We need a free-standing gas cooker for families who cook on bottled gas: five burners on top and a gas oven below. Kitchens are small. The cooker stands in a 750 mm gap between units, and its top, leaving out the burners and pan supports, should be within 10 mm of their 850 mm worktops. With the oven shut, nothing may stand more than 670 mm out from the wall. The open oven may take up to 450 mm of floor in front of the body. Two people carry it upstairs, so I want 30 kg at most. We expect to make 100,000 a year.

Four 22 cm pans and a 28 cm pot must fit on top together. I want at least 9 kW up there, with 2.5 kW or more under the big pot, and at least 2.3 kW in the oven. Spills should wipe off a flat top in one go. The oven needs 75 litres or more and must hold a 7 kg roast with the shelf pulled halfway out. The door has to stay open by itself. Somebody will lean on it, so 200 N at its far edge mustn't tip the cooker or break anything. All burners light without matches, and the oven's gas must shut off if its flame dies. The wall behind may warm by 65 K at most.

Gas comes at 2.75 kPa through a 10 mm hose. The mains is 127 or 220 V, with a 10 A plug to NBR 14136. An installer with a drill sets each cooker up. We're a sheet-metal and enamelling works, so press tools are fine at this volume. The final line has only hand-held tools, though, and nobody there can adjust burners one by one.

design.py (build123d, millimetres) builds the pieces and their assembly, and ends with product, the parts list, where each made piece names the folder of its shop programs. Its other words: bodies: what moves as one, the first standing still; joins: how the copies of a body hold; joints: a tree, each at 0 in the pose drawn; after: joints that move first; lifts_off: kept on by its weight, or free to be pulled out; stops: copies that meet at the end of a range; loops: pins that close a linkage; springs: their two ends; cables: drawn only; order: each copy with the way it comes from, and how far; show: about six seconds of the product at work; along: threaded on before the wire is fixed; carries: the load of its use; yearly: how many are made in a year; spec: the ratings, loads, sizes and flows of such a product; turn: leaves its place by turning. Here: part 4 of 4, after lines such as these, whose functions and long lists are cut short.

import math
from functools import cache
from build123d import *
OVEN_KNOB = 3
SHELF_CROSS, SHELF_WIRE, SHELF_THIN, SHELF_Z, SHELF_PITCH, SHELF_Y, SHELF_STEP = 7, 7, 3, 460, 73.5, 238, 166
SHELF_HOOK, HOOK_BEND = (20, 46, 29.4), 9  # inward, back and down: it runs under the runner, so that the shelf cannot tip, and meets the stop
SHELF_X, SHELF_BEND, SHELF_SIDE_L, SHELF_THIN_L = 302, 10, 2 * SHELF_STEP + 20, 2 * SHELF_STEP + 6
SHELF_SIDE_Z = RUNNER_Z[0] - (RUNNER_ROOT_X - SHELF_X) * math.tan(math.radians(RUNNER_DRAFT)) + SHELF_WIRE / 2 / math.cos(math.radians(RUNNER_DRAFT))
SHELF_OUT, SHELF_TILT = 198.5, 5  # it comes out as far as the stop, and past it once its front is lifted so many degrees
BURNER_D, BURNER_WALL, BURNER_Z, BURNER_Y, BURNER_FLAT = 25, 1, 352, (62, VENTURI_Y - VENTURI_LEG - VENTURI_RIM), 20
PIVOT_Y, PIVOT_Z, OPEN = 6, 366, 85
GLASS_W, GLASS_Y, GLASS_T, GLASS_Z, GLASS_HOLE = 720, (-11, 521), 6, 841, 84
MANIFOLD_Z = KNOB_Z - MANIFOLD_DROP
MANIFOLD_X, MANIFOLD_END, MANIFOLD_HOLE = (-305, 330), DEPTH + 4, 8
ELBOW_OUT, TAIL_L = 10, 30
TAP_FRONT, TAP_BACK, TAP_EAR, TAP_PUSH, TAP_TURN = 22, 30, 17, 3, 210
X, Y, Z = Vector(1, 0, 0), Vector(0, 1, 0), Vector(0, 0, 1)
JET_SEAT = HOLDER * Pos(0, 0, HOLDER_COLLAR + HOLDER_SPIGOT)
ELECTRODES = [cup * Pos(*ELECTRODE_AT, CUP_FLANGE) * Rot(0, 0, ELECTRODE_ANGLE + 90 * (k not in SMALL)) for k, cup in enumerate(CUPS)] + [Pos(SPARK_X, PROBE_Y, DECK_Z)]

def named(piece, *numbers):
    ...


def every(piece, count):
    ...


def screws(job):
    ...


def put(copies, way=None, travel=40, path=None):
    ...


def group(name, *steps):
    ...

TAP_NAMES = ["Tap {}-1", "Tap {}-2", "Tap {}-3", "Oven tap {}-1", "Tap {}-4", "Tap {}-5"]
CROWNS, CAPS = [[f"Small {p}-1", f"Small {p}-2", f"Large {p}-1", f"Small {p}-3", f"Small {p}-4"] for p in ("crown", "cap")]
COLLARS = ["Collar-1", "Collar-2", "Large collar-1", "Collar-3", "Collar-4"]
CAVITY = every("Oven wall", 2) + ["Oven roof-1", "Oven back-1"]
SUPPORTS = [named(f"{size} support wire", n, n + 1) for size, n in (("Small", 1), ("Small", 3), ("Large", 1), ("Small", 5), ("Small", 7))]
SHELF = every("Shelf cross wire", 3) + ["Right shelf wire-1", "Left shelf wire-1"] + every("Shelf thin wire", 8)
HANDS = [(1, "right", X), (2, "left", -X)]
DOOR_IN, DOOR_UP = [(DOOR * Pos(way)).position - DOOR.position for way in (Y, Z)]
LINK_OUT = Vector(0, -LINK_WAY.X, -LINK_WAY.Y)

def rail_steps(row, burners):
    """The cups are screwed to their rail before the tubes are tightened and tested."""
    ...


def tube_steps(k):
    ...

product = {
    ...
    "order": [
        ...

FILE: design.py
        *[step for n, hand, way in HANDS for step in (
            group(f"{hand} hinge", put(f"Door bracket-{n}"), put(f"Hinge arm-{n}", way), put(f"Hinge link-{n}", way), put(named("Shoulder rivet", 3 * n - 2, 3 * n - 1, 3 * n), way)),
            put(f"@{hand} hinge", path=[-19 * Y, 58 * LINK_OUT, 16 * LINK_OUT - 6 * way, 40 * LINK_OUT]), put(named("Hinge screw", 2 * n - 1, 2 * n), way), put(f"Door spring-{n}", way))],

        *[put(f"Side panel-{n}", way, 60) for n, hand, way in HANDS], put(every("Frame rivet", 4), -Y, 15),
        put("Front rail-1", -Y), put(every("Rail rivet", 4), -Y, 15), *[put(named("Clip nut", 2 * n - 1, 2 * n), path=[-16 * way, 20 * Y]) for n, hand, way in HANDS],
        *[put(f"Base rail-{n}", path=[-40 * way, -60 * Z]) for n, hand, way in HANDS],
        group("base", put("Base-1"), put(["Spark generator-1", "Terminal strip-1", "Earth tag-1"], Z), put(every("Flat nut", 2), -Z), put(screws("generator") + every("Strip screw", 2), Z),
              put(["Earth screw-1", *every("Strip nut", 2)], -Z), put("Earth washer-1", Z), put("Earth nut-1", Z), put("Cord gland-1", -Z), put("Gland nut-1", Z, 15), put(named("Clip nut", 5, 6), Z, 20)),
        put("@base", -Z, 60), put(every("Base rivet", 4), -Z, 15), put("Lower panel-1", -Y, 60), put(every("Left foot", 2) + every("Right foot", 2), -Z), put(every("Foot screw", 12), -Z, 120),
        group("manifold", put("Manifold-1"), put(every("Hanger", 3), Z), put("End cap-1", -X), put("Hose tail-1", Y),
              *[put([tap.format(part) for part in ("body", "plug", "spindle")], Z) for tap in TAP_NAMES], put(every("Tap strap", 6), -Z), put(every("Tap screw", 12), -Z)),
        put("@manifold", Y, 560), put(screws("hanger"), -Y),
        *rail_steps(1, (0, 1)), *rail_steps(2, (2,)), *rail_steps(3, (3, 4)), *tube_steps(5),
        group("control panel", put("Control panel-1"), put(["Button body-1", "Button-1"], -Y, 50), put("Button nut-1", Y)),
        put("@control panel", -Y, 60), put(screws("panel")[:2], -Z, 20), put(screws("panel")[2:], Z),
        put("Earth screw-2", Z), *[put(f"Earth {part}-2", path=[-12 * Z, 25 * Y, 60 * Z]) for part in ("tag", "washer", "nut")],
        *[step for n in range(1, 7) for step in (group(f"knob and clip {n}", put(f"Knob-{n}"), put(f"Knob clip-{n}", Y, 20)), put(f"@knob and clip {n}", -Y))],
        group("cooktop", put("Top frame-1"), put(named("Clip nut", 7, 8), -Z, 20), put("Top bead-1", Z), put("Top glass-1", Z), put(every("Collar seal", 10)[:5], Z), put(every("Collar seal", 10)[5:], -Z)),
        put("@cooktop", Z, 60), group("rear", put("Rear panel-1"), put("Flue duct-1", Y), put(every("Duct rivet", 4), Y, 15)),
        put("@rear", Y, 60), put(screws("rear"), Y), put(every("Wall stay", 2), Y), put(screws("stay"), Y), put("Mains plug-1", Y),
        *[put(ring, path=[(0, 0, 7), (tip * Pos(-2.4, 0)).position - tip.position, (0, 0, 40)]) for ring, tip in zip(COLLARS, ELECTRODES)], put(every("Collar screw", 10), Z), put(CROWNS, Z, 60), put(CAPS, Z),
        *[step for n, wires in enumerate(SUPPORTS, 1) for step in (
            group(f"support {n}", put(f"Support ring-{n}"), put(wires[0], -Y), put(wires[1], Y)), put(f"@support {n}", Z, 60))],
        group("door", put("Door liner-1"), put(every("Door upright", 2), -DOOR_IN), put(every("Rivet nut", 2), DOOR_IN), put("Inner pane-1", DOOR_IN), put(every("Pane clip", 2), DOOR_IN),
              put(every("Clip screw", 2), DOOR_IN), put(every("Spacer", 2) + every("Pane bead", 2), -DOOR_IN), put("Outer pane-1", -DOOR_IN), put(every("Handle pad", 2), -DOOR_IN),
              put("Handle-1", -DOOR_IN), put(every("Handle screw", 2), DOOR_IN, 60)),

        put("@door", DOOR_UP, 300), put(screws("bracket"), path=[30 * DOOR_IN, -150 * Y]),
        group("shelf", put(SHELF[3:5]), put(SHELF[:3], Z), put(SHELF[5:], Z)),
        put("@shelf", -Y, 480) | {"turn": {"at": [0, SHELF_Y + SHELF_SIDE_L / 2 - HOOK_BEND + 2, SHELF_SIDE_Z], "axis": -X, "angle": SHELF_TILT}},
    ],
    "show": [
        {"move": {"shelf": 150}, "seconds": 0.8}, {"move": {"push 4": TAP_PUSH}, "seconds": 0.3}, {"move": {"turn 4": 90, "spark": 2.5}, "seconds": 0.7},
        {"move": {"shelf": 0, "spark": 0, "push 4": 0}, "seconds": 0.8}, {"move": {"door": OPEN}, "seconds": 1.5},
        {"move": {"push 1": TAP_PUSH}, "seconds": 0.3}, {"move": {"turn 1": 90, "spark": 2.5}, "seconds": 0.7}, {"move": {"turn 1": TAP_TURN, "spark": 0, "push 1": 0}, "seconds": 0.9},
    ],
    "carries": [{"on": SHELF[5:], "newtons": 80}, {"on": SUPPORTS[2], "newtons": 100}, {"on": ["Door liner-1"], "newtons": 220}],
    "spec": {
        "size": [GLASS_W, None, 882], "grams": 35000, "volts": 220, "watts": 3,
        "hot": {"Oven burner-1": 400, "Burner bracket-1": 280, "Burner pan-1": 260, "Flame spreader-1": 480, "Floor plate-1": 320, "Venturi-1": 150, "Heat shield-1": 110, "Flue duct-1": 160, "Door liner-1": 120,
                **{copy: heat for copies, heat in ((CAPS, 420), (CROWNS, 260), (COLLARS, 160), (CAVITY + ["Flue-1", "Flue hood-1"], 250), (every("Burner cup", 5), 140), (every("Burner rail", 3), 100)) for copy in copies}},
        "flows": [{"of": "gas", "bar": 0.0275, "in": [MANIFOLD_X[1], MANIFOLD_END + ELBOW_OUT, MANIFOLD_Z - TAIL_L + 8], "out": [0, JET_SEAT.position.Y + 2, BURNER_Z], "open": {f"turn {OVEN_KNOB + 1}": 90}, "shut": {f"turn {OVEN_KNOB + 1}": 0}, "bore": 0.8}],
    },
}
